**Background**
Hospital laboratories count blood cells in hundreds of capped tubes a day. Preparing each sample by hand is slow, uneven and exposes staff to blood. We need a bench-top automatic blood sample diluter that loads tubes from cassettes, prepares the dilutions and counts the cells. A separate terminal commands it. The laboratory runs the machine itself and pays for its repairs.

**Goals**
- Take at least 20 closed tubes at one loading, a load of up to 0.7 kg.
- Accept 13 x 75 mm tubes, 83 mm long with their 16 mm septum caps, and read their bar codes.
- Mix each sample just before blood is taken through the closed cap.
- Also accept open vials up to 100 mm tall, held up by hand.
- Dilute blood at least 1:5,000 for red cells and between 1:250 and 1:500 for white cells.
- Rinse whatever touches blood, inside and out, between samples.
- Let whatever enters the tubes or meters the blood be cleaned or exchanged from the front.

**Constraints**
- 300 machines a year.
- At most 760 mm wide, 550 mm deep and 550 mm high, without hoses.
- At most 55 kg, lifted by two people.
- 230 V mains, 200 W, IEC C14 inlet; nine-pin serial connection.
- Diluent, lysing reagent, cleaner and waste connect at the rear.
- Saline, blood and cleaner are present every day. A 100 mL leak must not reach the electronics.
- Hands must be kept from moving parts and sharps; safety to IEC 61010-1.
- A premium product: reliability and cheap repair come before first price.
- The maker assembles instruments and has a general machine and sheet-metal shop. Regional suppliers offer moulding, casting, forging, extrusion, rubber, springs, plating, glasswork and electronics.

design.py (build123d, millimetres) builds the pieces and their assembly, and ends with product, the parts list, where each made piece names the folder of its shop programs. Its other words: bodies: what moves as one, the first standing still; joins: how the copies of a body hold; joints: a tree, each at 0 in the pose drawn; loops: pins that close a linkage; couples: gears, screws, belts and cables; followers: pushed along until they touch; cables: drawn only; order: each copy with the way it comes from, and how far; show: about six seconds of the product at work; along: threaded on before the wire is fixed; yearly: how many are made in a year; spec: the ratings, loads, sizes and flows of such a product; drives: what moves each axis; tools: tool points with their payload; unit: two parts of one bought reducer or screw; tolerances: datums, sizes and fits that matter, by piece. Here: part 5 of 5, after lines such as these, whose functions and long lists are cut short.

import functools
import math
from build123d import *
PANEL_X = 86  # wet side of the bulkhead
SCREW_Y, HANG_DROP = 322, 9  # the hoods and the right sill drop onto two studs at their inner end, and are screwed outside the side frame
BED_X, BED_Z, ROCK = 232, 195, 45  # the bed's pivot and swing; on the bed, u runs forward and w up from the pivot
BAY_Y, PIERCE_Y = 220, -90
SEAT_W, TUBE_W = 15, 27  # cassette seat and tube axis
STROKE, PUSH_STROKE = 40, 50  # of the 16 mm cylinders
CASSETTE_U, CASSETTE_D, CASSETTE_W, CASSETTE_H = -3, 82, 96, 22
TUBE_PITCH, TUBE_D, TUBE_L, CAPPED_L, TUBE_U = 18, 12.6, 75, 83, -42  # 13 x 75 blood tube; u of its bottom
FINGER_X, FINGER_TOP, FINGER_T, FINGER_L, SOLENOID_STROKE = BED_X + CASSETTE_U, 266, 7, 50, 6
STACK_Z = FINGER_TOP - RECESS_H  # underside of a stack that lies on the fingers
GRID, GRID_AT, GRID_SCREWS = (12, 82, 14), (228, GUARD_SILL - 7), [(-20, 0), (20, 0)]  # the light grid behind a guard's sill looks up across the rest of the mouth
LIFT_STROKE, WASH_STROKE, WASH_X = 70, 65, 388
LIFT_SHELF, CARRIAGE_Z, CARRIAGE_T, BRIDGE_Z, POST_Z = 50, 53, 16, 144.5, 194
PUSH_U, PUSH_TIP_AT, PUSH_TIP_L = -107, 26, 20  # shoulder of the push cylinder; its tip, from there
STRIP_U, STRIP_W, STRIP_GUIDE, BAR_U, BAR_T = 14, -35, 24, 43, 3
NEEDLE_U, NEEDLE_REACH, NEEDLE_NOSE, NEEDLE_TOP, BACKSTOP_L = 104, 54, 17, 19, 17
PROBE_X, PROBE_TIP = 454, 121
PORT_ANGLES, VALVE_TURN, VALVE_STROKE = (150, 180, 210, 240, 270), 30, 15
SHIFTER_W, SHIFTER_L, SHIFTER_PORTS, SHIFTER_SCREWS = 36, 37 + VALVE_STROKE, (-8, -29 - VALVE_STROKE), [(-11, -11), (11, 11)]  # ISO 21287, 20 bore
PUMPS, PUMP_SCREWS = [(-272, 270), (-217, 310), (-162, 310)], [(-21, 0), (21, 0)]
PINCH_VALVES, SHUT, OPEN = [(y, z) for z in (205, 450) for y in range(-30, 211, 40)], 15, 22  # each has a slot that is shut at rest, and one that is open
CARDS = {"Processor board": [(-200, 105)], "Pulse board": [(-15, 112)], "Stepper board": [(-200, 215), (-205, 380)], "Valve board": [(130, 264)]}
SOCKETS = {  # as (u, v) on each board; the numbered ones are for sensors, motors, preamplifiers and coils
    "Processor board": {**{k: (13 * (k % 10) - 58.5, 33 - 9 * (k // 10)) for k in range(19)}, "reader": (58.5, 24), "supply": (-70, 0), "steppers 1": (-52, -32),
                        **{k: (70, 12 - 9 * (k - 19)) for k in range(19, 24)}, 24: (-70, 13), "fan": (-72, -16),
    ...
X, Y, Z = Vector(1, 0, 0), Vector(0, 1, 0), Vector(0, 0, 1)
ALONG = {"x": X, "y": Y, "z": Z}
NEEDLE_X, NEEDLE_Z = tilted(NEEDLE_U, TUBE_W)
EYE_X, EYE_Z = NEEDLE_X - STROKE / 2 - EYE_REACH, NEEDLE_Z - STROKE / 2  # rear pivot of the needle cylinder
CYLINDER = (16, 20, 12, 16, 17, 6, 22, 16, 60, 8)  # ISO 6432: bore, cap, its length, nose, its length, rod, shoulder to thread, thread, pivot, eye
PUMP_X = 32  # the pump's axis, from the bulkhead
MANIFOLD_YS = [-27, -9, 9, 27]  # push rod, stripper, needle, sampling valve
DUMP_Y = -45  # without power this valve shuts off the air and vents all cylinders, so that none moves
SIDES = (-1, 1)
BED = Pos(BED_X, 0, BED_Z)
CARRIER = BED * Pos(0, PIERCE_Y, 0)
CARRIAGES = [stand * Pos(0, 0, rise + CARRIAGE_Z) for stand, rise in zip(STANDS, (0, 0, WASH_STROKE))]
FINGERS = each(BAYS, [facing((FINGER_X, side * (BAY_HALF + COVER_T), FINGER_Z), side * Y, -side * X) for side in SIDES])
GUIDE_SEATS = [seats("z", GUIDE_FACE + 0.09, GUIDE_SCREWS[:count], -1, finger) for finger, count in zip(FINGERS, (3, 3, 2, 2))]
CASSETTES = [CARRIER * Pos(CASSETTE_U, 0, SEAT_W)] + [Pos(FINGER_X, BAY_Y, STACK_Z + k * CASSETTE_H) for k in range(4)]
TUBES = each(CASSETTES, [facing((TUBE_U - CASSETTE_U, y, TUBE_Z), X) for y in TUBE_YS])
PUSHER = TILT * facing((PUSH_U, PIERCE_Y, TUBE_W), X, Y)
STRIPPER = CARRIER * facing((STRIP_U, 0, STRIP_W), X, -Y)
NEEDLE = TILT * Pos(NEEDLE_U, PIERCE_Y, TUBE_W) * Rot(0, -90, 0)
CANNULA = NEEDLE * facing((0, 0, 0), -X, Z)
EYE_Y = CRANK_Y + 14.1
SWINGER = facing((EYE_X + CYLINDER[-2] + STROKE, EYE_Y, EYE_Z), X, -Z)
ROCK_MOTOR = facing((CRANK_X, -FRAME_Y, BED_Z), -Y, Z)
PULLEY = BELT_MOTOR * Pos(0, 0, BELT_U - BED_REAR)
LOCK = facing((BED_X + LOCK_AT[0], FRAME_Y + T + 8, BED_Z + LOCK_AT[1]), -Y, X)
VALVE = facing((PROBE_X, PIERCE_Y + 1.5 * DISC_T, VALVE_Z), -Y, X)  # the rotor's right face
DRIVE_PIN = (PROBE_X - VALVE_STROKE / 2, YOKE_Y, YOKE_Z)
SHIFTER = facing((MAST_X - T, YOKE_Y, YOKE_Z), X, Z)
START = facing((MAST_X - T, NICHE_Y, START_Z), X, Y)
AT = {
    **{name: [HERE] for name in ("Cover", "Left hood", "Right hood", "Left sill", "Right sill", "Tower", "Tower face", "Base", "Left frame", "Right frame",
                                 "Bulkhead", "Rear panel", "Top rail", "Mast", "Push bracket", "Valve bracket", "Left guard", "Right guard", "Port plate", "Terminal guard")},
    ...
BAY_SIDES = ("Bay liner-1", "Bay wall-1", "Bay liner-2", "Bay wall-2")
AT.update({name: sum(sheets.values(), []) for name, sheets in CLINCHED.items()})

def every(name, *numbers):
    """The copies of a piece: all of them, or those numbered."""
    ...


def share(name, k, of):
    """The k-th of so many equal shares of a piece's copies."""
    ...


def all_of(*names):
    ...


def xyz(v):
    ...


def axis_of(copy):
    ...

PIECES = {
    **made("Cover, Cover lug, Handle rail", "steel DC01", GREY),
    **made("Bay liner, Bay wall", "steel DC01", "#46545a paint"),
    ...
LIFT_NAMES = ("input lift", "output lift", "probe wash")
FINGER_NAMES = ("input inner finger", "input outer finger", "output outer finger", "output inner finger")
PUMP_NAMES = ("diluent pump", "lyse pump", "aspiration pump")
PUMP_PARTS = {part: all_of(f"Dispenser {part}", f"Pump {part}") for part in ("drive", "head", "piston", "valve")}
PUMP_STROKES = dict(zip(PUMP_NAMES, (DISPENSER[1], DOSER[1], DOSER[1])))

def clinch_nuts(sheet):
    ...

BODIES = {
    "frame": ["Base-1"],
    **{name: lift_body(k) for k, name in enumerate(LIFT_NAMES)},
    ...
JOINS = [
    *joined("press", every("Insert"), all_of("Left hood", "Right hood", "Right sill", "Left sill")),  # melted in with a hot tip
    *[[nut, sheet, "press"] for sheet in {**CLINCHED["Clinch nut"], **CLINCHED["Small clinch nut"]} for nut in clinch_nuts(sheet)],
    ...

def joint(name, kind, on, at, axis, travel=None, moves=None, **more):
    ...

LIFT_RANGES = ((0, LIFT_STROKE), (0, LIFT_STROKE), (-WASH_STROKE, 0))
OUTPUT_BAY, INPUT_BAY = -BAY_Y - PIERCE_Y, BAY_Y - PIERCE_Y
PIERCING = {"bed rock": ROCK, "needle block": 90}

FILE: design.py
JOINTS = [  # the controller runs the bays' lifts only with the bed level, and the belt only with push rod and stripper drawn in
    *[joint(name, "slide", "frame", CARRIAGES[k].position, Z, LIFT_RANGES[k]) for k, name in enumerate(LIFT_NAMES)],
    *[joint(name + " screw", "hinge", "frame", AT["Lead screw"][k].position, Z) for k, name in enumerate(LIFT_NAMES)],
    *[joint(name, "slide", "frame", FINGERS[k].position, Plane(FINGERS[k]).z_dir, (0, SOLENOID_STROKE)) for k, name in enumerate(FINGER_NAMES)],
    *[joint(name, "slide", "frame", (PANEL_X + PUMP_X, *PUMPS[k]), Z, (0, PUMP_STROKES[name])) for k, name in enumerate(PUMP_NAMES)],
    joint("bed rock", "hinge", "frame", BED.position, Y, (-ROCK, ROCK), "bed"),
    joint("rock crank", "hinge", "frame", ROCK_MOTOR.position, Y),
    joint("driver rod", "hinge", "rock crank", AT["Driver rod"][0].position, Y),
    joint("bed lock", "slide", "frame", LOCK.position, -Y, (0, SOLENOID_STROKE), "lock pin", after={"bed rock": ROCK}),
    joint("belt", "slide", "bed", CARRIER.position, Y, (OUTPUT_BAY - 1, INPUT_BAY + 1), "carrier"),
    joint("belt pulley", "hinge", "bed", PULLEY.position, X),
    joint("idler", "hinge", "bed", AT["Idler"][0].position, X),
    joint("cassette", "slide", "carrier", CASSETTES[0].position, Z, (0, POST_Z + 4 + LIFT_STROKE - BED_Z - SEAT_W), lifts_off=True,
          after={"belt": OUTPUT_BAY, **dict.fromkeys(FINGER_NAMES[2:], SOLENOID_STROKE)}),
    joint("stack", "slide", "frame", CASSETTES[1].position, Z, (0, POST_Z + 4 + LIFT_STROKE - STACK_Z), lifts_off=True),
    joint("tube", "slide", "cassette", TUBES[2].position, X, (0, CASSETTE_D), comes_out=True, after={"belt": 100}, holds_by=["Blood tube-3", "Grip pad-1"]),
    joint("push rod", "slide", "frame", PUSHER.position, Plane(PUSHER).z_dir, (0, PUSH_STROKE), after={**PIERCING, "stripper": STROKE}),
    joint("stripper", "slide", "bed", STRIPPER.position, X, (0, STROKE), after=PIERCING),
    joint("needle block", "hinge", "frame", NEEDLE.position, Y, (0, 90), after={"bed rock": ROCK}),
    joint("needle cylinder", "hinge", "frame", (EYE_X, EYE_Y, EYE_Z), Y),
    joint("needle rod", "slide", "needle cylinder", SWINGER.position, X, (-STROKE, 0)),
    joint("sampling valve", "hinge", "frame", VALVE.position, Y, (0, VALVE_TURN), "valve rotor"),
    joint("valve rod", "slide", "frame", SHIFTER.position, X, (0, VALVE_STROKE)),
    joint("start plate", "slide", "frame", START.position, -X, (0, 2), holds_by=["Start switch-1", "Start plunger-1"]),  # the spring inside the switch returns it
]


def drive(name, fixed, moving, rated, peak, speed):
    return {"joint": name, "by": [fixed, moving], "rated": rated, "peak": peak, "speed": speed}


DRIVES = [
    *[drive(name, f"Lift motor-{k}", f"Lead screw-{k}", 60, 120, 20) for k, name in enumerate(LIFT_NAMES, 1)],
    *[drive(name, f"Solenoid-{k}", f"Plunger-{k}", 1, 2, 100) for k, name in enumerate(FINGER_NAMES, 1)],
    drive("bed lock", "Bed lock-1", "Lock bolt-1", 6, 8, 100),
    *[drive(name, fixed, moving, 60, 100, 6) for name, fixed, moving in zip(PUMP_NAMES, PUMP_PARTS["drive"], PUMP_PARTS["piston"])],
    drive("bed rock", "Rock motor-1", "Rock motor shaft-1", 1.2, 1.8, 90),
    drive("belt", "Belt motor-1", "Belt motor shaft-1", 10, 18, 100),
    # the cylinders work at 2 bar
    drive("push rod", "Push cylinder-1", "Push cylinder rod-1", 40, 40, 40),
    drive("stripper", "Cylinder-1", "Cylinder rod-1", 34, 40, 40),
    drive("needle block", "Swing cylinder-1", "Cylinder rod-2", 0.68, 0.8, 90),
    drive("sampling valve", "Valve cylinder-1", "Valve cylinder rod-1", 1, 1.4, 100),  # back and out, less 0.4 bar for its seals; the discs take 0.65 at a friction of 0.5
]


def put(copies, way=None, travel=40, **more):
    """One step of the order; copies may be a piece's name."""
    copies = every(copies) if isinstance(copies, str) and copies in AT else [copies] if isinstance(copies, str) else copies
    return [{"put": copies, **({"from": xyz(way), "travel": travel} if way is not None else {}), **more}]


def fit(copies, travel=25, way=1):
    """Steps for screws and the like, which come along their own axes."""
    steps = {}
    for copy in every(copies) if isinstance(copies, str) else copies:
        steps.setdefault(tuple(xyz(axis_of(copy) * way)), []).append(copy)
    return [step for axis, alike in steps.items() for step in put(alike, axis, travel)]


def group(name, steps, way=None, travel=40, **more):
    return [{"group": name, "steps": steps}] + put("@" + name, way, travel, **more)


def clinched(copy, extras=()):
    """A sheet piece with its self-clinching nuts."""
    return put(copy) + fit(clinch_nuts(copy), 5) + list(extras)


def lift_steps(k):
    def mine(name):
        return share(name, k, 3)

    carriage = put(mine("Lift carriage")) + fit(mine("Lift bush")) + fit(mine("Lead screw nut")) + fit(mine("Nut screw")) + fit(mine("Lift post"))
    steps = (put(mine("Lift stand")) + put(mine("Lift motor") + mine("Lead screw"), -Z, 110) + fit(mine("Lift motor screw")) + fit(every("Home sensor", k + 1), 45) + fit(every("Sensor nut", k + 1), 45)
             + fit(mine("Lift rod")) + fit(mine("Lift rod screw")[:2], 40) + group(f"carriage {k + 1}", carriage, Z, 110)
             + put(mine("Lift bridge"), Z, 125) + fit(mine("Lift rod screw")[2:], 125))
    if k < 2:
        steps += put(share("Platform", k, 2), Z) + fit(share("Platform screw", k, 2))
    return group(LIFT_NAMES[k], steps, Z, 270)


def bath_steps(k):
    fittings = every("Electrode", k + 1) + every("Barb", k + 1, k + 19) + every("Small barb", k + 3) + every("Choke barb", k + 1)
    return group(f"bath {k + 1}", put(every("Bath", k + 1)) + fit(fittings), X, 90)


def aperture_steps(k):
    holder = (put(every("Aperture block", k + 1)) + fit(every("Aperture seal", k + 1) + every("Catcher tube", k + 1), way=-1) + fit(("Aperture", "Fine aperture")[k], way=-1)
              + fit(every("Electrode", k + 3) + every("Barb", k + 3) + every("Small barb", k + 5)))
    return group(f"aperture {k + 1}", holder, X, 60) + fit(share("Aperture screw", k, 2), 40)


def chamber_steps(k):
    steps = (put(every("Chamber tube", k + 1)) + fit(every("Chamber cap", k + 1) + every("Chamber lid", k + 1), way=-1)
             + fit(every("Barb")[4 + 4 * k:8 + 4 * k] + every("Barb", k + 17)) + fit(("Vacuum sensor", "Level switch")[k], 40))
    return group(f"chamber {k + 1}", steps, X, 90)


def bay_side_steps(k):
    """The finger is pinned to its solenoid on the bench, and goes in with its bracket."""
    def mine(*names):
        return [copy for name in names for copy in share(name, k, 4)]

    out, first = Plane(FINGERS[k]).z_dir, sum(map(len, GUIDE_SEATS[:k]))
    finger = clinched(f"Finger bracket-{k + 1}") + put(mine("Solenoid", "Plunger"), out) + put(mine("Stack finger"), -out) + fit(mine("Finger pin"), 10)
    guide = (all_of("Left guide", "Right guide") + every("Stack guide"))[k]
    steps = (group(f"finger {k + 1}", finger, out) + fit(mine("Finger screw")) + put(guide, -out) + fit(every("Stack guide screw")[first:first + len(GUIDE_SEATS[k])])
             + fit(mine("Stack sensor")) + fit(mine("Stack sensor screw")))
    if k > 1:
        steps += fit(every("Glide", k - 1)) + put(every("Glide clip", k - 1), X, 10)
    return clinched(BAY_SIDES[k], steps)


def bay_steps(k):
    steps = (bay_side_steps(2 * k) + group(f"bay wall {k + 1}", bay_side_steps(2 * k + 1), Y) + fit(share("Lap screw", k, 2))
             + fit(every("Cassette sensor", k + 1)) + fit(every("Cassette sensor nut", k + 1)))
    return group(f"bay {k + 1}", steps, -Z, 240)


def frame_steps(k, name):
    steps = clinched(name + "-1", fit([f"Upper trim-{k + 1}", f"Lower trim-{k + 1}"])) + put(every("Pivot plate", k + 1), SIDES[k] * Y) + fit(share("Pivot screw", k, 2) + every("Pivot bush", k + 1) + every("Bed buffer", k + 1))
    if k == 0:
        steps += put(all_of("Rock motor", "Rock motor shaft"), Y) + fit("Rock motor screw")
    return group(name.lower(), steps, Z, 500)


def cassette_steps(k, way=None, travel=0, **more):
    tubes = [step for pair in zip(share("Blood tube", k, 5), share("Tube cap", k, 5)) for step in put(list(pair), X, 100)]
    return group(f"cassette {k + 1}", put(every("Cassette", k + 1)) + put(every("Grip pad", k + 1), Z) + tubes, way, travel, **more)


def guard_steps(k, name):
    steps = clinched(name + "-1") + put(every("Light grid", k + 1), -X) + fit(share("Grid screw", k, 2))
    return group(name.lower(), steps, X, 90) + fit(share("Guard screw", k, 2))


def fascia_steps(k, name, side):
    steps = put(name) + fit(share("Insert", k, 4)) + fit(share("Hanger stud", k, 3))
    if k == 2:
        steps += put(all_of("Stop switch", "Stop button"), X, 60) + fit("Stop nut", 50)
    return group(name.lower(), steps, path=[[0, 0, HANG_DROP], [230, 0, 0]]) + put(share("Fascia screw", k, 3), path=[[-100, 0, 0], [0, side * 40, 0]])


BULKHEAD_STEPS = (
    clinched("Bulkhead-1") + fit("Board standoff", way=-1) + fit("Grommet")
    + put("Power supply", -X) + fit("Supply screw") + group("terminal guard", clinched("Terminal guard-1"), -X, 60) + fit("Terminal guard screw")
    + fit([valve for valve in every("Pinch valve") if valve != "Pinch valve-15"], 40, -1) + fit("Valve seal", 35) + fit(every("Panel nut")[:-2], 35)
    + [step for parts in zip(*PUMP_PARTS.values()) for step in put(list(parts), X, 70)] + fit("Pump screw", 70)
    + fit(every("Barb", 14, 15, 16) + every("Small barb", 8, 9) + ["Sample barb-8"]) + put(all_of("Reagent detector", "Vent filter"), X) + fit(all_of("Reagent detector screw", "Filter screw"))
    + bath_steps(0) + bath_steps(1) + fit(every("Panel screw", 1, 2, 3, 4))
    + group("photometer", put("Photometer") + fit(all_of("Photometer lamp", "Photodiode"), way=-1), X, 90) + fit(every("Panel screw", 5, 6)) + aperture_steps(0) + aperture_steps(1)
    + chamber_steps(0) + chamber_steps(1) + fit(every("Panel screw", 7, 8, 9, 10))
    + put(all_of("Air manifold", "Regulator"), X, 70) + fit("Relief valve", 10) + fit(every("Panel screw")[10:])
    + put(all_of(*CARDS), -X) + put("Preamplifier board", X, 90) + fit("Board screw", 80)
    + put("Cover switch-1", -X) + fit(every("Switch screw", 1, 2)) + put("Board roof", X, 90) + fit(every("Shield screw", 5, 6, 7, 8), 80)
    + put("Shield", X, 100) + fit(every("Shield screw", 1, 2, 3, 4), 100))

BED_STEPS = (
    clinched("Bed-1") + put(all_of("Belt motor", "Belt motor shaft"), -X) + fit("Belt motor screw") + put("Belt pulley", X) + fit(["Set screw-7"])
    + put("Idler shim", X) + put("Idler", X) + fit(["Pivot pin-1", "Home sensor-4"]) + fit(["Idler nut-1", "Sensor nut-4"])
    + group("stripper", put("Stripper block") + put(["Cylinder-1", "Cylinder rod-1"], -X, 50) + fit(["Cylinder nut-2"], 40) + fit("Guide bush") + fit(["Stripper nut-1"]), -Z)
    + fit("Stripper block screw", 50)
    + put("Belt", in_place="threaded")  # endless: it is slipped over the pulleys while the idler is slack
    + group("carriage way", put("Carrier") + put("Carrier rod", Y, 620) + fit("Carrier buffer", 40, -1) + put("Bed end-1", -Y) + put("Bed end-2", Y), Z, 50)
    + fit("Bed end screw") + group("belt clamp", clinched("Belt clamp-1"), path=[[0, 0, -4.5], [0, 80, 0], [41, 0, 0], [0, 0, 60]]) + fit("Clamp screw")
    + group("stripper bar", put("Stripper bar") + fit("Stripper guide") + fit("Guide screw"), X, 110) + fit(["Stripper nut-2"]) + put("Seating ramp", X) + fit("Ramp screw"))

NEEDLE_STEPS = (
    put("Needle post") + fit(every("Pivot bush", 3, 4))
    + group("needle block", put("Needle block") + group("needle", put("Needle point") + fit("Needle core", 45, -1) + fit("Needle", 45, -1), Plane(CANNULA).z_dir)
            + fit(every("Backstop") + every("Sample barb", 6, 7)) + put("Needle shaft", Y) + fit(["Set screw-6"]), -Y, 60)
    + group("trough", put("Trough") + fit(["Barb-13", "Small barb-7"]), path=[[0, 0, -20], [0, -40, 0]]) + fit("Trough screw", 35) + put("Crank-3", Y) + fit(["Set screw-5"]))

TOP_STEPS = clinched("Top rail-1", fit(["Window trim-1"])) + put("Reflector", -Z) + put(all_of("Label reader", "Tube sensor"), -X) + fit("Reader screw") + bay_steps(0) + bay_steps(1) + fit("Liner screw")

MAST_STEPS = (
    clinched("Mast-1", fit(["Window trim-2"])) + put("Pinch valve-15", -X) + put(all_of("Start switch", "Start plunger"), -X) + put(all_of("Valve cylinder", "Valve cylinder rod"), -X, 50)
    + fit("Valve cylinder screw") + fit(every("Panel nut")[-2:], 35)
    + put("Yoke nut", X) + put("Yoke", X) + put("Niche", X, 50) + fit("Niche screw") + put("Start plate", X) + put("Blood detector", X) + fit("Detector screw"))

VALVE_STEPS = (
    clinched("Valve bracket-1") + put("Cover switch-2", -Y) + fit(every("Switch screw", 3, 4)) + group("spindle", put("Valve spindle") + put("Keeper pin", -Y, 50), -Y) + fit("Spindle screw")
    + put("Valve disc-2", -Y, 60) + group("rotor", put("Valve rotor") + put("Drive pin", Y), -Y, 60) + put("Valve disc-1", -Y, 60)
    + put("Valve spring", -Y) + put("Thumb screw", -Y) + fit(every("Sample barb")[:5] + every("Small barb")[9:], 10)
    + group("probe", put("Probe") + put("Probe hub", Z) + put("Probe seal", Z), -Z))

REAR_STEPS = (
    clinched("Rear panel-1", fit(["Clinch stud-3"], way=-1)) + put(all_of("Fan", "Earth tag", "Data socket"), X) + fit(["Earth washer-1"]) + fit(all_of("Fan screw", "Socket screw"), 40)
    + put("Waste socket", X) + fit(all_of("Earth nut", "Fan nut") + ["Port nut-5"]) + put("Mains inlet", -X) + put("Hose duct", X))

DOOR_STEPS = put("Left sill") + fit(share("Insert", 3, 4)) + fit("Ball stud") + put("Side strip-1", -X)

ORDER = (
    clinched("Base-1", fit(every("Clinch stud", 1, 2), way=-1)) + fit("Stud catch") + fit("Foot") + fit("Foot screw") + lift_steps(0) + lift_steps(1) + lift_steps(2) + fit("Stand screw", 270)
    + fit("Compressor mount") + group("compressor", put("Compressor") + fit("Vacuum filter") + fit("Compressor relief valve", 10), Z, 270) + fit("Compressor screw", 270) + put("Drip tray", Z, 270)
    + put(all_of("Jamb", "Cylinder post"), Z, 270) + group("needle post", NEEDLE_STEPS, Z, 270) + fit(all_of("Post screw", "Needle post screw"))
    + put("Cover switch-3", -Y) + fit("Door switch screw")
    + group("needle cylinder", put(["Swing cylinder-1", "Cylinder rod-2"]) + put("Eye nut", X) + put("Rod eye", X), Z, 200) + fit(every("Pivot pin", 2, 3))
    + frame_steps(0, "Left frame") + frame_steps(1, "Right frame") + fit("Frame screw") + group("bulkhead", BULKHEAD_STEPS, Z, 500) + fit("Bulkhead screw")
    + group("bed", BED_STEPS, Z, 400) + fit("Stub shaft") + fit(every("Set screw", 1, 2))
    + put(every("Crank", 1, 2), -Y) + fit(every("Set screw", 3, 4))
    + group("driver rod", put("Driver rod") + fit(every("Small bush", 1, 2)), -Y) + fit("Crank pin") + put(all_of("Bed lock", "Lock bolt"), Y) + fit(["Home sensor-5"]) + fit(["Sensor nut-5"])
    + cassette_steps(0, Z, 300) + put("Retainer", path=[[-16, 0, 0], [0, 0, 300]]) + fit("Retainer screw")
    + group("push rod", put("Push bracket") + put(all_of("Push cylinder", "Push cylinder rod"), -Plane(PUSHER).z_dir, 50) + fit(["Cylinder nut-1"], 45) + fit("Tip nut") + fit("Push tip"),
            path=[[22, 0, 0], [0, 0, 280]]) + fit("Push bracket screw")
    + fit("Needle post pin", way=-1)  # first the needle's post is set to a dummy tube in the locked bed, screwed tight and reamed
    + group("top rail", TOP_STEPS, X, 200) + fit("Rail screw") + guard_steps(0, "Left guard") + guard_steps(1, "Right guard")
    + group("mast", MAST_STEPS, X, 130) + fit("Mast screw") + group("wash arm", clinched("Wash arm-1"), X, 90) + fit("Wash arm screw")
    + group("sampling valve", VALVE_STEPS, path=[[0, -9, 0], [90, 0, 0]]) + fit("Valve bracket screw", 60)
    + group("wash collar", put("Wash collar") + fit(every("Small barb", 1, 2)), path=[[0, 0, -85], [60, 0, 0]]) + fit("Collar screw", 30)
    + fit("Standoff") + put("Status board", X) + fit("Status screw")
    + group("rear panel", REAR_STEPS, -X, 110) + fit("Rear screw")
    + group("port plate", put("Port plate") + fit("Rear port") + fit(every("Port nut", 1, 2, 3, 4)), -X) + fit("Port plate screw")  # its hoses go on first, outside the cabinet
    + group("tower", put("Tower") + fit(share("Magnet", 0, 2)) + put("Window", X), X, 230) + fit("Tower screw")
    + group("tower face", put("Tower face") + fit(share("Magnet", 1, 2)), X, 70)
    + fascia_steps(2, "Right sill", 1) + fascia_steps(0, "Left hood", -1) + fascia_steps(1, "Right hood", 1)
    + put("Top strip", Z) + put("Hood strip-1", -Y) + put(["Hood strip-2", "Side strip-2"], Y)
    + group("cover", put("Cover") + put("Cover lug", -Z) + fit("Handle rail", way=-1) + fit("Handle") + fit("Handle strap", way=-1) + fit("Handle screw"), path=[[-8, 0, 0], [0, 0, 510]])
    + fit(every("Earth washer")[1:]) + fit("Cover screw") + group("left sill", DOOR_STEPS, X, 230)
    + [step for k in (1, 2) for step in cassette_steps(k, path=[[0, 0, (3 - k) * CASSETTE_H], [220, 0, 0]])] + [step for k in (3, 4) for step in cassette_steps(k, X, 220)])

APPROACH = TUBE_U - PUSH_U - PUSH_TIP_AT - PUSH_TIP_L - 0.1  # of the push rod, until it meets the tube
TUBE_PLAY = BAR_U - TUBE_U - CAPPED_L - 0.1  # between the cap and the stripper bar
READING = NEEDLE_U - NEEDLE_TOP - BACKSTOP_L - BAR_U - BAR_T - 0.1  # of the stripper bar, until it meets the backstop
SHOW = [
    (0.4, {"input lift": LIFT_STROKE, "probe wash": -WASH_STROKE}),
    (0.1, dict.fromkeys(FINGER_NAMES[:2], SOLENOID_STROKE)),
    (0.1, dict.fromkeys(FINGER_NAMES[:2], 0)),
    (0.4, {"input lift": 0, "probe wash": 0}),
    (0.4, {"belt": INPUT_BAY}),
    (0.4, {"belt": 0}),
    (0.3, {"bed rock": -ROCK}),
    (0.4, {"bed rock": ROCK}),
    (0.2, {"bed lock": SOLENOID_STROKE, "stripper": READING, "push rod": APPROACH}),
    (0.2, {"push rod": APPROACH + READING + TUBE_PLAY, "tube": READING + TUBE_PLAY}),
    (0.1, {"push rod": APPROACH}),
    (0.2, {"stripper": 0, "tube": TUBE_PLAY}),
    (0.3, {"needle block": 90, "push rod": APPROACH + TUBE_PLAY}),
    (0.1, {"stripper": STROKE}),
    (0.3, {"push rod": PUSH_STROKE, "tube": PUSH_STROKE - APPROACH}),
    (0.4, {"sampling valve": VALVE_TURN, **PUMP_STROKES}),
    (0.2, {"push rod": 0, "stripper": PUSH_STROKE - APPROACH - TUBE_PLAY}),
    (0.3, {"stripper": 0, "tube": TUBE_PLAY, "sampling valve": 0, **dict.fromkeys(PUMP_NAMES, 0)}),
    (0.3, {"bed lock": 0, "needle block": 0}),
    (0.3, {"bed rock": 0}),
    (0.4, {"belt": OUTPUT_BAY, **dict.fromkeys(FINGER_NAMES[2:], SOLENOID_STROKE)}),
    (0.4, {"output lift": LIFT_STROKE}),
    (0.1, dict.fromkeys(FINGER_NAMES[2:], 0)),
]


def port(copy, at, way):
    """A terminal or barb of a copy, as (body, point, the way its lead leaves)."""
    name, _, number = copy.rpartition("-")
    place = AT[name][int(number) - 1]
    body = next((body for body, copies in BODIES.items() if copy in copies), "frame")
    point = (place * Pos(at)).position
    return body, point, (place * Pos(Vector(at) + way)).position - point


def tie(x, y, z, way, body="frame"):
    return body, Vector(x, y, z), way


def bight(x, y, z, way):
    """The free middle of a slack loop, which its joint draws out."""
    return tie(x, y, z, way)


def plug(copy, socket, along=0):
    """The middle of a board's socket, or a contact so far along it."""
    name = copy.rpartition("-")[0]
    u, v = SOCKETS[name][socket]
    return port(copy, (u + along, v, -6), -Z) if name == "Status board" else port(copy, (u + along, v, 7.6), Z)


def tail(copy, z):
    return port(copy, (0, 0, z), Z if z > 0 else -Z)


def motor_plug(copy, size, length):
    return port(copy, (5 - size / 2, 0, 4.5 - length), -X)


def supply(k):
    return port("Power supply-1", (-99, 9.5 * (k - 5), 14), Z)


def hose_barb(number):
    return tail(f"Barb-{number}", 8)


def sample_barb(number):
    return tail(f"Sample barb-{number}", 8)


def small_barb(number):
    return tail(f"Small barb-{number}", 8)


def pump_port(number, side):
    """-1 is a pump's supply, 1 its delivery."""
    return hose_barb(13 + number) if side < 0 else small_barb(7 + number) if number < 3 else sample_barb(8)


def terminal(number, side):
    return port(f"Cover switch-{number}", (-8, 3 * side, -8), -Z)


def pinch(number, way, slot=SHUT):
    return port(f"Pinch valve-{number}", (0, 0, slot), Y * way)


def air_port(copy, end, stroke=STROKE):
    _, d, cap, *_, pivot, eye = CYLINDER
    return port(copy, (d / 2 + 9, 0, (-cap / 2, eye - pivot - stroke + cap / 2)[end]), X)


def shifter_port(end):
    return port("Valve cylinder-1", (SHIFTER_W / 2 + 9, 0, SHIFTER_PORTS[end]), X)


def air_valve(k, end):
    return port("Air manifold-1", ((7, 17)[end], MANIFOLD_YS[k], -27), -Z)


def regulator(number, end):
    return port(f"Regulator-{number}", (17, 0, 24 * end), Z * end)


def reed(copy, way=-X):
    return port(copy, way * 8.65 - Z * 52, way)


def slanted(way):
    return max(map(abs, way)) < 0.999


def lead(d, finish, *way):
    """Terminals, with the moves between them: "x60 z48 y" runs to x = 60, to z = 48, then in line with the next terminal. An empty move is a free loop."""
    stops = list(way[::2])
    stops[-1] = (*stops[-1][:2], -stops[-1][2])
    through = [stops[0]]
    for (body, start, out), moves, (other, end, into) in zip(stops, way[1::2], stops[1:]):
        path = [start, start + out * 8] if slanted(out) else [start]
        goal = end - into * 8 if slanted(into) else end
        for move in moves.split():
            along = ALONG[move[0]]
            path.append(path[-1] + along * ((float(move[1:]) if move[1:] else goal.dot(along)) - path[-1].dot(along)))
        path += [end] if slanted(into) else []
        for before, corner, after in zip(path, path[1:], path[2:]) if moves else ():
            a, b = (corner - before).normalized(), (after - corner).normalized()
            setback = 3 * d * math.tan(math.radians(a.get_angle(b) / 2))
            through += [(body, corner - a * setback, a), (body, corner + b * setback, b)]
        through.append((other, end, into))
    apart = [stop for stop, following in zip(through, through[1:]) if (stop[1] - following[1]).length > 0.5] + through[-1:]
    return {"d": d, "finish": finish, "through": [[body, [round(c, 2) for c in point], xyz(heading)] for body, point, heading in apart]}


def twin(cable):
    """A twin lead as its two wires, which run side by side."""
    def beside(point, heading, side):
        shift, heading = Vector(1, 1, 1) * side * cable["d"] / 5.6, Vector(heading)
        return [round(c, 2) for c in Vector(point) + shift - heading * shift.dot(heading)]

    return [{"d": cable["d"] / 2, "finish": finish, "through": [[body, beside(point, heading, side), heading] for body, point, heading in cable["through"]]}
            for finish, side in ((cable["finish"], 1), ("black plastic", -1))]


POWER, MOTOR, COIL, SIGNAL, AIR, HOSE = "red plastic", "black plastic", "orange plastic", "grey plastic", "blue plastic", "clear"
CPU, VALVES, PULSES = "Processor board-1", "Valve board-1", "Pulse board-1"
VENT_LOOP = (312, -144, 120)
CABLES = [
    # mains and the 24 V rails
    lead(2.8, "brown plastic", port("Mains inlet-1", (-7, 14, -33), -Z), "x48 z y x", supply(1)),
    lead(2.8, "blue plastic", port("Mains inlet-1", (7, 14, -33), -Z), "x48 z y x", supply(2)),
    lead(2.8, "green plastic", port("Mains inlet-1", (0, -11, -33), -Z), "x43 z220 y x z", port("Earth tag-1", (18, 0, 2.2), X)),
    lead(2.8, "green plastic", port("Earth tag-1", (18, 0, 2.2), X), "z x48 y x", supply(3)),
    lead(3, POWER, supply(9), "x60 y-70 z48 x304 y z x", port("Stop switch-1", (-5, 0, -46), -Z)),
    lead(3, POWER, port("Stop switch-1", (5, 0, -46), -Z), "x308 z44 y-66 x272 z y x", terminal(3, -1)),
    lead(3, POWER, terminal(3, 1), "x260 z24 x160 z y x", tie(200, -96, 424, X), "x372 z378 x426 z y x", terminal(2, -1)),
    lead(3, POWER, terminal(2, 1), "x426 y-80 z382 x376 z430 x170 y-174 z456 x52 z436 y x z", terminal(1, 1)),
    lead(3, POWER, terminal(1, -1), "z424 y x52 z x", plug("Stepper board-1", "supply")),
    lead(3, POWER, terminal(1, -1), "z456 x44 z y x", plug("Stepper board-2", "supply")),
    lead(3, POWER, terminal(1, -1), "z459 x48 y z x", plug(VALVES, "supply")),
    lead(3, MOTOR, supply(4), "x52 y z x", plug("Stepper board-1", "supply")),
    lead(3, MOTOR, supply(5), "x52 y z x", plug("Stepper board-2", "supply")),
    lead(3, MOTOR, supply(6), "x44 y z x", plug(VALVES, "supply")),
    lead(2, POWER, supply(7), "x56 y x44 z x", plug(CPU, "supply")),
    lead(2, MOTOR, supply(4), "x48 y z x", plug(CPU, "supply")),
    lead(2, POWER, supply(8), "x52 y z x", plug(PULSES, "supply")),
    lead(2, MOTOR, supply(5), "x48 y x", plug(PULSES, "supply")),
    *twin(lead(2.5, POWER, plug(CPU, "fan"), "x40 y-72 z x y", port("Fan-1", (60, 30, 18), X))),
    # between the boards
    lead(4, SIGNAL, plug(CPU, "steppers 1"), "x48 z y x", plug("Stepper board-1", "control")),
    lead(4, SIGNAL, plug(CPU, "steppers 2"), "x44 z y x", plug("Stepper board-2", "control")),
    lead(4, SIGNAL, plug(CPU, "valves"), "x8 y z x", plug(VALVES, "control")),
    lead(4, SIGNAL, plug(CPU, "pulses"), "x48 z44 y z x", plug(PULSES, "control")),
    lead(3, SIGNAL, plug(CPU, "data"), "x52 z y x", tail("Data socket-1", 9)),
    lead(3, SIGNAL, plug(CPU, "status"), "x44 y-170 z448 x136 y-146 z380 x420 z y x", plug("Status board-1", "control")),
    lead(3, SIGNAL, plug(PULSES, 0), "x52 z348 y46 x111 y z x", plug("Preamplifier board-1", "signal")),
    lead(3, SIGNAL, plug(PULSES, 1), "x48 y22 z348 y50 x111 y z x", plug("Preamplifier board-2", "signal")),
    # each bath's electrode is the live one, on a guarded lead; the electrodes behind the apertures, and so their hoses, lie at ground
    # these leads drop below their board before they leave its roof
    lead(2, SIGNAL, plug("Preamplifier board-1", "electrodes", -2), "x y34 z362 y46 z y", tail("Electrode-1", 9)),
    lead(2, MOTOR, plug("Preamplifier board-1", "electrodes"), "x110 y34 z354 x z y", tail("Electrode-3", 9)),
    lead(2, SIGNAL, plug("Preamplifier board-2", "electrodes", -2), "x y124 z y", tail("Electrode-2", 9)),
    lead(2, MOTOR, plug("Preamplifier board-2", "electrodes"), "x110 y118 z354 x z y", tail("Electrode-4", 9)),
    *twin(lead(2.5, SIGNAL, plug(PULSES, "lamp"), "x52 y-86 z164 x96 y-45 z x y", tail("Photometer lamp-1", -4))),
    *twin(lead(2.5, SIGNAL, plug(PULSES, "photodiode"), "x52 z176 y-94 x96 z252 y45 z x y", tail("Photodiode-1", -4))),
    # motors
    lead(4, MOTOR, plug("Stepper board-1", 0), "x44 z44 y-70 x136 y z x", motor_plug("Lift motor-1", 42.3, 34)),
    lead(4, MOTOR, plug("Stepper board-1", 1), "x40 y-146 z52 y-74 x92 y z x", motor_plug("Lift motor-2", 42.3, 34)),
    lead(4, MOTOR, plug("Stepper board-1", 2), "x48 z212 y-94 z166 x y z", motor_plug("Rock motor-1", 42.3, 68)),
    lead(4, MOTOR, plug("Stepper board-1", 3), "x48 z256 y-86 x y z", tie(140, 180, 184, -Z), "", motor_plug("Belt motor-1", 35, 28)),
    lead(4, MOTOR, plug("Stepper board-2", 0), "x48 z264 y x92 z x", motor_plug("Lift motor-3", 42.3, 34)),
    lead(4, MOTOR, plug("Stepper board-2", 1), "x48 y-150 z452 y-174 x152 y z x", port("Dispenser drive-1", (PUMP_X + 21.15, 0, -38), X)),
    lead(4, MOTOR, plug("Stepper board-2", 2), "x44 z448 y-174 x152 y z x", port("Pump drive-1", (PUMP_X + 21.15, 0, -38), X)),
    lead(4, MOTOR, plug("Stepper board-2", 3), "x48 z260 y-86 x156 z236 y z x", port("Pump drive-2", (PUMP_X + 21.15, 0, -38), X)),
    # coils
    *twin(lead(2.5, COIL, plug(VALVES, 20), "x40 z y x", tail("Pinch valve-1", -32))),
    *twin(lead(2.5, COIL, plug(VALVES, 19), "x36 z y x", tail("Pinch valve-2", -32))),
    *twin(lead(2.5, COIL, plug(VALVES, 18), "x44 z y x", tail("Pinch valve-3", -32))),
    *twin(lead(2.5, COIL, plug(VALVES, 17), "x46 z y x", tail("Pinch valve-4", -32))),
    *twin(lead(2.5, COIL, plug(VALVES, 16), "x40 z y x", tail("Pinch valve-5", -32))),
    *twin(lead(2.5, COIL, plug(VALVES, 15), "x44 z y x", tail("Pinch valve-6", -32))),
    *twin(lead(2.5, COIL, plug(VALVES, 14), "x46 y z x", tail("Pinch valve-7", -32))),
    *twin(lead(2.5, COIL, plug(VALVES, 6), "x8 y z x", tail("Pinch valve-8", -32))),
    *twin(lead(2.5, COIL, plug(VALVES, 5), "x46 z y x", tail("Pinch valve-9", -32))),
    *twin(lead(2.5, COIL, plug(VALVES, 4), "x8 z y x", tail("Pinch valve-10", -32))),
    *twin(lead(2.5, COIL, plug(VALVES, 3), "x40 z y x", tail("Pinch valve-11", -32))),
    *twin(lead(2.5, COIL, plug(VALVES, 2), "x36 z y x", tail("Pinch valve-12", -32))),
    *twin(lead(2.5, COIL, plug(VALVES, 1), "x40 y z x", tail("Pinch valve-13", -32))),
    *twin(lead(2.5, COIL, plug(VALVES, 0), "x44 z y x", tail("Pinch valve-14", -32))),
    *twin(lead(2.5, COIL, plug(VALVES, 7), "x52 z244 y266 x z346 y z", port("Air manifold-1", (34, MANIFOLD_YS[0], 38), Z))),
    *twin(lead(2.5, COIL, plug(VALVES, 8), "x52 z240 y270 x z352 y z", port("Air manifold-1", (34, MANIFOLD_YS[1], 38), Z))),
    *twin(lead(2.5, COIL, plug(VALVES, 9), "x52 z236 y274 x z356 y z", port("Air manifold-1", (34, MANIFOLD_YS[2], 38), Z))),
    *twin(lead(2.5, COIL, plug(VALVES, 10), "x48 z244 y270 x92 y286 z346 y x z", port("Air manifold-1", (34, MANIFOLD_YS[3], 38), Z))),
    *twin(lead(2.5, COIL, plug(VALVES, 11), "x44 z456 y-170 x y z", port("Dispenser valve-1", (PUMP_X, 0, 40), Z))),
    *twin(lead(2.5, COIL, plug(VALVES, 12), "x52 z356 y50 x92 z424 y z440 x z", port("Pump valve-1", (PUMP_X, 0, 40), Z))),
    *twin(lead(2.5, COIL, plug(VALVES, 13), "x52 z352 y42 x z440 y z", port("Pump valve-2", (PUMP_X, 0, 40), Z))),
    *twin(lead(2.5, COIL, plug(VALVES, 21), "x52 y46 z352 x116 z244 x192 z x y", tail("Solenoid-1", -20))),
    *twin(lead(2.5, COIL, plug(VALVES, 22), "x44 z256 y274 z240 x116 z324 y334 x z y", tail("Solenoid-2", -20))),

    *twin(lead(2.5, COIL, plug(VALVES, 23), "x48 y-86 z264 x140 y-302 z324 y-334 x z y", tail("Solenoid-3", -20))),
    *twin(lead(2.5, COIL, plug(VALVES, 24), "x44 y-90 x76 z x140 y-116 x y", tail("Solenoid-4", -20))),
    *twin(lead(2.5, COIL, plug(VALVES, 25), "x52 z260 y262 z244 x164 z128 y z x", port("Bed lock-1", (-13, 0, -14), -X))),
    *twin(lead(2.5, COIL, plug(VALVES, 26), "x40 y-94 x72 z264 x92 y z x", tail("Pinch valve-15", -32))),
    *twin(lead(2.5, COIL, plug(VALVES, 27), "x44 z247 y268 x z349 y z", port("Air manifold-1", (34, DUMP_Y, 38), Z))),
    *twin(lead(2.5, COIL, plug(VALVES, 28), "x16 y z x", tail("Pinch valve-17", -32))),
    *twin(lead(2.5, COIL, plug(VALVES, 29), "x44 y z x", tail("Pinch valve-18", -32))),
    *twin(lead(2.5, COIL, plug(VALVES, 30), "x16 z y x", tail("Pinch valve-16", -32))),
    lead(4, MOTOR, plug(VALVES, "compressor"), "x44 y262 z216 x76 z240 x148 y z x", port("Compressor-1", (-30, 0, 36), -X)),
    # sensors
    lead(3, SIGNAL, plug(CPU, 0), "x36 z52 y-70 x172 z16 y x z", tail("Home sensor-1", 22)),
    lead(3, SIGNAL, plug(CPU, 1), "x52 z44 y-78 x92 z16 y x z", tail("Home sensor-2", 22)),
    lead(3, SIGNAL, plug(CPU, 2), "x52 z48 y-82 x340 z21 y x z", tail("Home sensor-3", 22)),
    lead(3, SIGNAL, plug(CPU, 3), "x52 z172 x72 y-90 x92 y x149 z x", tie(140, 124, 199, -X), "", tail("Home sensor-4", 22)),
    lead(2.7, SIGNAL, plug(CPU, 4), "x32 z176 y-86 x96 y302 z128 x156 y336 x z y", tail("Home sensor-5", 22)),
    lead(3, SIGNAL, plug(CPU, 5), "x52 z172 x76 y-94 x96 y146 z x y", tail("Stack sensor-1", 0)),
    lead(3, SIGNAL, plug(CPU, 6), "x36 z176 y-90 x92 y302 z x y", tail("Stack sensor-2", 0)),
    lead(3, SIGNAL, plug(CPU, 7), "x52 z168 x72 y-94 x92 y-302 z x y", tail("Stack sensor-3", 0)),
    lead(3, SIGNAL, plug(CPU, 8), "x52 z164 x76 y-114 z256 y-94 x96 y-118 z x y", tail("Stack sensor-4", 0)),
    lead(3, SIGNAL, plug(CPU, 9), "x52 z260 x76 y-90 x192 y z311 x z", port("Tube sensor-1", (-10, 0, 12), Z)),
    lead(3, SIGNAL, plug(CPU, 10), "x44 y-166 z448 x180 z372 y-146 x y-106 z y", port("Blood detector-1", (6, 7, 0), Y)),
    lead(3, SIGNAL, plug(CPU, 11), "x52 z260 x72 y-94 x120 y-118 x324 y-146 x z y", port("Blood detector-2", (6, -7, 0), -Y)),
    lead(1.2, MOTOR, plug(CPU, 12), "x56 z52 y-78 x y-96 z y", port("Start switch-1", (-9, 0, -5), -X)),
    lead(1.2, SIGNAL, plug(CPU, 12, 2), "x48 z48 y-78 x364 y-50 x z y", port("Start switch-1", (9, 0, -5), X)),
    lead(3, SIGNAL, plug(CPU, 13), "x40 z256 y-90 x y-242 z y", port("Dispenser drive-1", (14, 6, 7), Y)),
    lead(3, SIGNAL, plug(CPU, 14), "x52 z456 y-174 x y-198 z y", port("Pump drive-1", (14, 6, 7), Y)),
    lead(3, SIGNAL, plug(CPU, 15), "x52 y-186 z264 x76 y-94 x y-138 z y", port("Pump drive-2", (14, 6, 7), Y)),
    *twin(lead(2.5, SIGNAL, plug(CPU, 16), "x40 z164 x72 y-90 x104 y-107 z x y", reed("Push cylinder-1"))),
    *twin(lead(2.5, SIGNAL, plug(CPU, 17), "x36 y-74 z48 x160 y18 z x y", tie(194, 10, 146, -Y), "", reed("Cylinder-1", Y))),
    *twin(lead(2.5, SIGNAL, plug(CPU, 18), "x32 y-74 z44 x140 y x z", tie(156, -8, 96, Z), "", reed("Swing cylinder-1"))),
    lead(3, SIGNAL, plug(CPU, "reader"), "x48 z168 x68.4 y x124 z260 y-114 x z315 y z", port("Label reader-1", (-17, 0, 14), Z)),
    lead(3, SIGNAL, plug(CPU, 19), "x40 z256 y-90 x144 y z x", tail("Cassette sensor-1", 22)),
    lead(3, SIGNAL, plug(CPU, 20), "x36 z448 y-170 x146 y z x", tail("Cassette sensor-2", 22)),
    *twin(lead(2.5, SIGNAL, plug(CPU, 21), "x36 z172 y-90 x94 y296 z120 x160 y z x", port("Bed lock-1", (-13, 0, -8), -X))),
    *twin(lead(2.5, SIGNAL, plug(CPU, 22), "x60 y-90 z164 x96 y-122 z x y", port("Valve cylinder-1", (0, SHIFTER_W / 2, -SHIFTER_L / 2), Y))),
    lead(3, SIGNAL, plug(CPU, 23), "x56 z44 x76 y-78 x96 y-294 x z y", port("Light grid-1", (-GRID[0] / 2, -GRID[1] / 2, 0), -Y)),
    lead(3, SIGNAL, plug(CPU, 24), "x56 z220 y266 z x156 y286 z272 x z y", port("Light grid-2", (-GRID[0] / 2, GRID[1] / 2, 0), Y)),
    lead(3, SIGNAL, plug(PULSES, "vacuum"), "x48 z174 y-86 x z206 y z", tail("Vacuum sensor-1", 24)),
    lead(3, SIGNAL, plug(PULSES, "level"), "x44 z166 y-86 x z210 y z", tail("Level switch-1", 24)),
    *twin(lead(2.5, SIGNAL, plug(PULSES, "waste"), "x40 y z x", tail("Waste socket-1", -14))),
    lead(3, SIGNAL, plug(PULSES, "diluent"), "x52 y-90 z52 y-72 x y z", port("Reagent detector-1", (5, 0, -9), -Z)),
    lead(3, SIGNAL, plug(PULSES, "lyse"), "x48 z48 x z y", port("Reagent detector-2", (6, -7, 0), -Y)),
    # Hoses are 2.4 x 0.8 on sample and choke barbs, 3.2 x 1.6 on small barbs, and 4 x 2.4 on all others.
    # blood: pinch valve 15 selects the probe or the needle; it passes a detector, both passages of the rotor and a second detector
    lead(2.4, HOSE, sample_barb(3), "z269 x y z", pinch(15, 1, OPEN), "", port("Blood detector-1", (12, 0, -9), Z), "", port("Blood detector-1", (12, 0, 0), Z), "z344 y-106 z y x", sample_barb(2)),
    lead(2.4, HOSE, sample_barb(6), "", tie(330, -136, 180, Z), "z252 y-118 x392 y-146 x y z", pinch(15, 1), "", port("Blood detector-1", (12, 0, -9), -Z)),
    lead(2.4, HOSE, sample_barb(4), "z261 x420 z x", sample_barb(5)),
    lead(2.4, HOSE, sample_barb(1), "x424 z340 y", tie(424, -45, 348, Z), "", port("Blood detector-2", (12, 0, -9), Z), "z386 y-146 x", tie(176, -146, 386, -X), "", pump_port(3, 1)),
    # diluent: through the turned rotor to the baths; to the wash collar by pinch valve 11, and to the needle's well by 16
    lead(3.2, HOSE, pump_port(1, 1), "x148 z434 x122 y x z", pinch(9, 1), "z464 x184 z344 y-18 x y z", small_barb(10)),
    lead(3.2, HOSE, pump_port(1, 1), "x156 z424 y x z", pinch(10, 1), "z464 x184 z332 y-18 x z266 y z", small_barb(11)),
    lead(3.2, HOSE, small_barb(13), "", tie(426, -60, 319, Y), "y-18 x336 y-46 z260 x z y", small_barb(3)),
    lead(3.2, HOSE, small_barb(12), "z260 y-18 x212 y50 x z y", small_barb(4)),
    lead(3.2, HOSE, pump_port(1, 1), "x152 z434 x124 y x z", pinch(11, 1), "z464 x326 y-146 z196 x y z", tie(424, -118, 212, Z), "", tie(PROBE_X, -120, 244, -Z, "probe wash"), "z y", small_barb(1)),
    lead(3.2, HOSE, pump_port(1, 1), "x148 y-178 x z420 y z", pinch(16, 1), "z472 y-122 x z y", small_barb(7)),
    lead(3.2, HOSE, hose_barb(11), "z184 x140 y x z", pinch(6, 1), "z260 y54 x296 z196 y-18 x y z", tie(424, -63, 212, Z), "", tie(PROBE_X, -62, 244, -Z, "probe wash"), "z y", small_barb(2)),
    # the needle's vent breathes through a filter; after each tube, pinch valve 17 rinses it into the well and 18 blows it dry
    lead(2.4, HOSE, sample_barb(7), "", bight(*VENT_LOOP, -Z), "", tie(310, -134, 100, -Z), "z92 x y z", pinch(18, 1, OPEN), "z224 x92 z416 x z", pinch(17, 1, OPEN), "z460 x124 z y x", tail("Vent filter-1", 18)),
    lead(2.4, HOSE, pump_port(1, 1), "x156 y x z", pinch(17, 1), "z460 y-154 x z92 y z", tie(310, -134, 100, Z), "", bight(*VENT_LOOP, Z), "", sample_barb(7)),
    lead(2.4, AIR, regulator(2, 1), "z420 y134 x120 z216 x y z", pinch(18, -1), "z160 y z88 x z", tie(310, -134, 100, Z), "", bight(*VENT_LOOP, Z), "", sample_barb(7)),
    # sweep flow: while pinch valves 9 to 11 rest, diluent passes behind the red-cell aperture, or back through it if 5 is shut;
    # the white-cell aperture is rinsed between counts, and 5 pinches that hose shut while they run
    lead(3.2, HOSE, pump_port(1, 1), "x160 z430 y x z", pinch(9, 1, OPEN), "z468 y z", pinch(10, -1, OPEN), "z432 y z", pinch(11, 1, OPEN), "z468 x160 y54 z x y", small_barb(6)),
    lead(3.2, HOSE, pinch(11, 1, OPEN), "z460 y110 z440 y z", pinch(5, -1, OPEN), "z192 y-38 z x y", small_barb(5)),
    # reagents: pinch valve 1 selects diluent or cleaner; the aspiration pump draws it too, to flush probe and needle
    lead(4, HOSE, tail("Rear port-1", -14), "x122 y z76 x z", port("Reagent detector-1", (12, 0, 0), Z), "", tie(100, -42, 162, Z), "", pinch(1, 1, OPEN), "z236 x168 y z x", pump_port(1, -1)),
    lead(4, HOSE, tail("Rear port-3", -14), "x128 y z", tie(128, -38, 100, Z), "", tie(108, -38, 164, Z), "", pinch(1, 1), "z252 x150 y z x", pump_port(1, -1)),
    lead(4, HOSE, pump_port(1, -1), "x152 y x", pump_port(3, -1)),
    lead(4, HOSE, tail("Rear port-2", -14), "x y z", port("Reagent detector-2", (12, 0, 0), Z), "z244 y x150 z x", pump_port(2, -1)),
    lead(3.2, HOSE, pump_port(2, 1), "x150 z424 y-46 z x y", small_barb(3)),
    # counting: through each aperture to its own drip inlet in the vacuum chamber
    lead(4, HOSE, hose_barb(3), "x171 z217 y x z", pinch(3, -1), "z188 x140 y x z", hose_barb(7)),
    lead(4, HOSE, hose_barb(4), "x171 y x z", pinch(5, -1), "z192 x132 y x z", hose_barb(17)),
    # each bath's overflow ends in the air, over the drip tray
    lead(4, HOSE, hose_barb(19), "x y-38 z136 y z", tie(160, -14, 34, Z)),
    lead(4, HOSE, hose_barb(20), "x y66 z304 y z", tie(160, 96, 34, Z)),
    # waste: baths, vacuum chamber and trough drain to the waste chamber, which is blown empty
    lead(4, HOSE, hose_barb(1), "z244 x140 y34 x y z", pinch(2, -1), "z176 y x148 z40 x z", hose_barb(9)),
    lead(4, HOSE, hose_barb(2), "z244 x140 z217 x z", pinch(4, -1), "z148 x140 z36 x y z", hose_barb(9)),
    lead(4, HOSE, hose_barb(5), "z42 y z", hose_barb(6)),
    lead(4, HOSE, hose_barb(5), "z42 y-58 z432 x140 y x z", pinch(8, 1), "z464 x140 y42 x z184 y z", hose_barb(11)),
    lead(4, HOSE, hose_barb(13), "z57 x128 y-46 z412 y x z", pinch(12, 1), "z464 x132 z188 x y z", hose_barb(18)),
    lead(4, HOSE, tail("Rear port-4", -14), "x y z", pinch(7, 1), "z217 x140 z42 x y z", hose_barb(10)),
    # air and vacuum: pinch valve 13 gives the waste chamber vacuum or pressure, 14 gives the baths their mixing bubbles
    lead(4, AIR, port("Compressor-1", (-36, 61, 84), -X), "x164 y z344 x z", regulator(1, -1)),
    lead(4, AIR, port("Compressor-1", (-36, 61, 84), -X), "x176 y194 x136 z344 x y z", regulator(2, -1)),
    lead(4, AIR, tail("Vacuum filter-1", 22), "x148 z252 y z324 x z", regulator(3, -1)),
    lead(4, AIR, tail("Vacuum filter-1", 22), "x163 z236 y x z", pinch(13, 1, OPEN), "z462 y134 x152 z182 y x z", hose_barb(12)),
    lead(4, AIR, regulator(2, 1), "z428 x128 y x z", pinch(13, 1), "z462 x156 y134 z188 y x z", hose_barb(12)),
    lead(2.4, AIR, regulator(2, 1), "z432 x120 y x z", pinch(14, 1, SHUT - 1.25), "z460 y126 x136 z254 y-36 x z y", tail("Choke barb-1", 8)),
    lead(2.4, AIR, regulator(2, 1), "z436 x120 y x z", pinch(14, 1, SHUT + 1.25), "z464 y126 x132 z254 y54 x z y", tail("Choke barb-2", 8)),
    lead(4, AIR, regulator(1, 1), "z424 x148 z360 x z", port("Air manifold-1", (12, -38, 27), Z)),
    lead(4, AIR, regulator(3, 1), "z424 y206 x144 z184 y x z", hose_barb(8)),
    lead(4, AIR, air_valve(0, 0), "z256 y-54 x z y", air_port("Push cylinder-1", 0, PUSH_STROKE)),
    lead(4, AIR, air_valve(0, 1), "z252 x144 y-59 x z y", air_port("Push cylinder-1", 1, PUSH_STROKE)),
    lead(4, AIR, air_valve(1, 0), "z220 y z x", tie(200, -152, 84, X), "", bight(236, -168, 120, Z), "", air_port("Cylinder-1", 0)),
    lead(4, AIR, air_valve(1, 1), "z248 x y-102 z y", tie(140, -190, 108, -Y), "", bight(140, -230, 130, Z), "", air_port("Cylinder-1", 1)),
    lead(4, AIR, air_valve(2, 0), "z y96 x124 y46 x y", tie(196, -14, 34, -Y), "", air_port("Swing cylinder-1", 0)),
    lead(4, AIR, air_valve(2, 1), "z x y", tie(164, -12, 40, -Y), "", air_port("Swing cylinder-1", 1)),
    lead(4, AIR, air_valve(3, 0), "z256 x176 y-34 x z368 y z", shifter_port(0)),
    lead(4, AIR, air_valve(3, 1), "z256 y-6 x z368 y z", shifter_port(1)),
]

product = {
    "name": "Coulter ONYX automated blood sample diluter with cassette autoloader",
    "yearly": 300,
    "pieces": PIECES,
    "bodies": BODIES,
    "joins": JOINS,
    "joints": JOINTS,
    "loops": [
        {"between": ["driver rod", "bed"], "at": xyz(AT["Crank pin"][1].position), "axis": xyz(Y)},
        {"between": ["needle rod", "needle block"], "at": [NEEDLE_X + STROKE / 2, EYE_Y, EYE_Z], "axis": xyz(Y)},
        {"between": ["valve rod", "valve rotor"], "at": list(DRIVE_PIN), "axis": xyz(Y), "type": "slot", "along": xyz(Z)},
    ],
    "couples": [
        *[{"follows": name + " screw", "drive": name, "ratio": -180, "between": [f"Lead screw-{k}", f"Lead screw nut-{k}"], "unit": True} for k, name in enumerate(LIFT_NAMES, 1)],
        {"follows": "belt pulley", "drive": "belt", "between": ["Belt pulley-1", "Carrier-1"], "belt": "Belt-1"},
        {"follows": "idler", "drive": "belt pulley", "between": ["Idler-1", "Belt pulley-1"], "belt": "Belt-1"},
    ],
    "followers": [
        {"joint": "stack", "between": ["Cassette-2", "Platform-1"], "toward": -1},
        {"joint": "cassette", "between": ["Cassette-1", "Platform-2"], "toward": -1},
    ],
    "drives": DRIVES,
    "tolerances": {"together": [["Needle post", "Base"]]},
    "tools": [{"on": "Carrier-1", "at": xyz(CASSETTES[0].position), "payload_kg": 0.15}, {"on": "Platform-1", "at": [BED_X, BAY_Y, POST_Z + 4], "payload_kg": 0.7}],
    # Rails: mains 230 V from the fused, switched inlet to the supply, and earth to its own stud; 24 V 8.8 A to the processor with the fan (0.5 A, fuse 1 A) and the pulse board (0.1 A, fuse 0.5 A);
    #   24 V through the stop button and the switches of the left sill, the tower face and the cover, each of which cuts all drives, to both stepper boards (1.5 A each, fuse 4 A) and the valve board (5.2 A at most); 5, 12 and 18 V are made on the boards.
    #   The valve board reports that rail to the processor. When it fails, a latch there holds all drivers off until the start switch is pressed and the axes go home; the air is dumped, and the bed stays locked.
    # Stepper board 1: input lift, output lift, bed rock, belt. Stepper board 2: probe wash and the three pumps. Each motor has an A4988 and a four-core cable.
    # Valve board: 18 pinch valves, 5 air valves, 3 pump valves, 4 solenoids and the bed lock in four groups with 1 A time-lag fuses, and the compressor with 3.15 A, each on a MOSFET with a diode; twin leads.
    #   The controller runs the compressor only while all other loads take at most 121 W, and keeps the cylinders still while it is off.
    # Processor: 5 home sensors, 4 stack sensors, 2 light grids, 2 cassette sensors, tube sensor, 2 blood detectors and 3 pump sensors on three-core cables; the start switch, 4 reed switches and the lock's switch on two wires each;
    #   reader, lamps, data. A hand in a light grid stops lifts, belt and bed, and the needle is parked.
    # Pulse board: both preamplifiers, which drive the electrodes and report their voltage; vacuum sensor, level switch, 2 reagent detectors and the waste socket. There are no brakes and no encoders.
    "cables": CABLES,
    "order": ORDER,  # cables and hoses are laid before the rear panel and the fascia go on, and have no steps
    "show": [{"move": move, "seconds": seconds} for seconds, move in SHOW],
    "spec": {"grams": 45000, "size": [480, 680, 500], "volts": 230, "watts": 200,
             "flows": [{"of": "blood", "bar": 0.3, "bore": 0.6, "in": [PROBE_X, PIERCE_Y, PROBE_TIP + 2], "out": xyz((AT["Sample barb"][2] * Pos(0, 0, 6)).position),
                        "open": {"sampling valve": 0}, "shut": {"sampling valve": VALVE_TURN}}]},
}
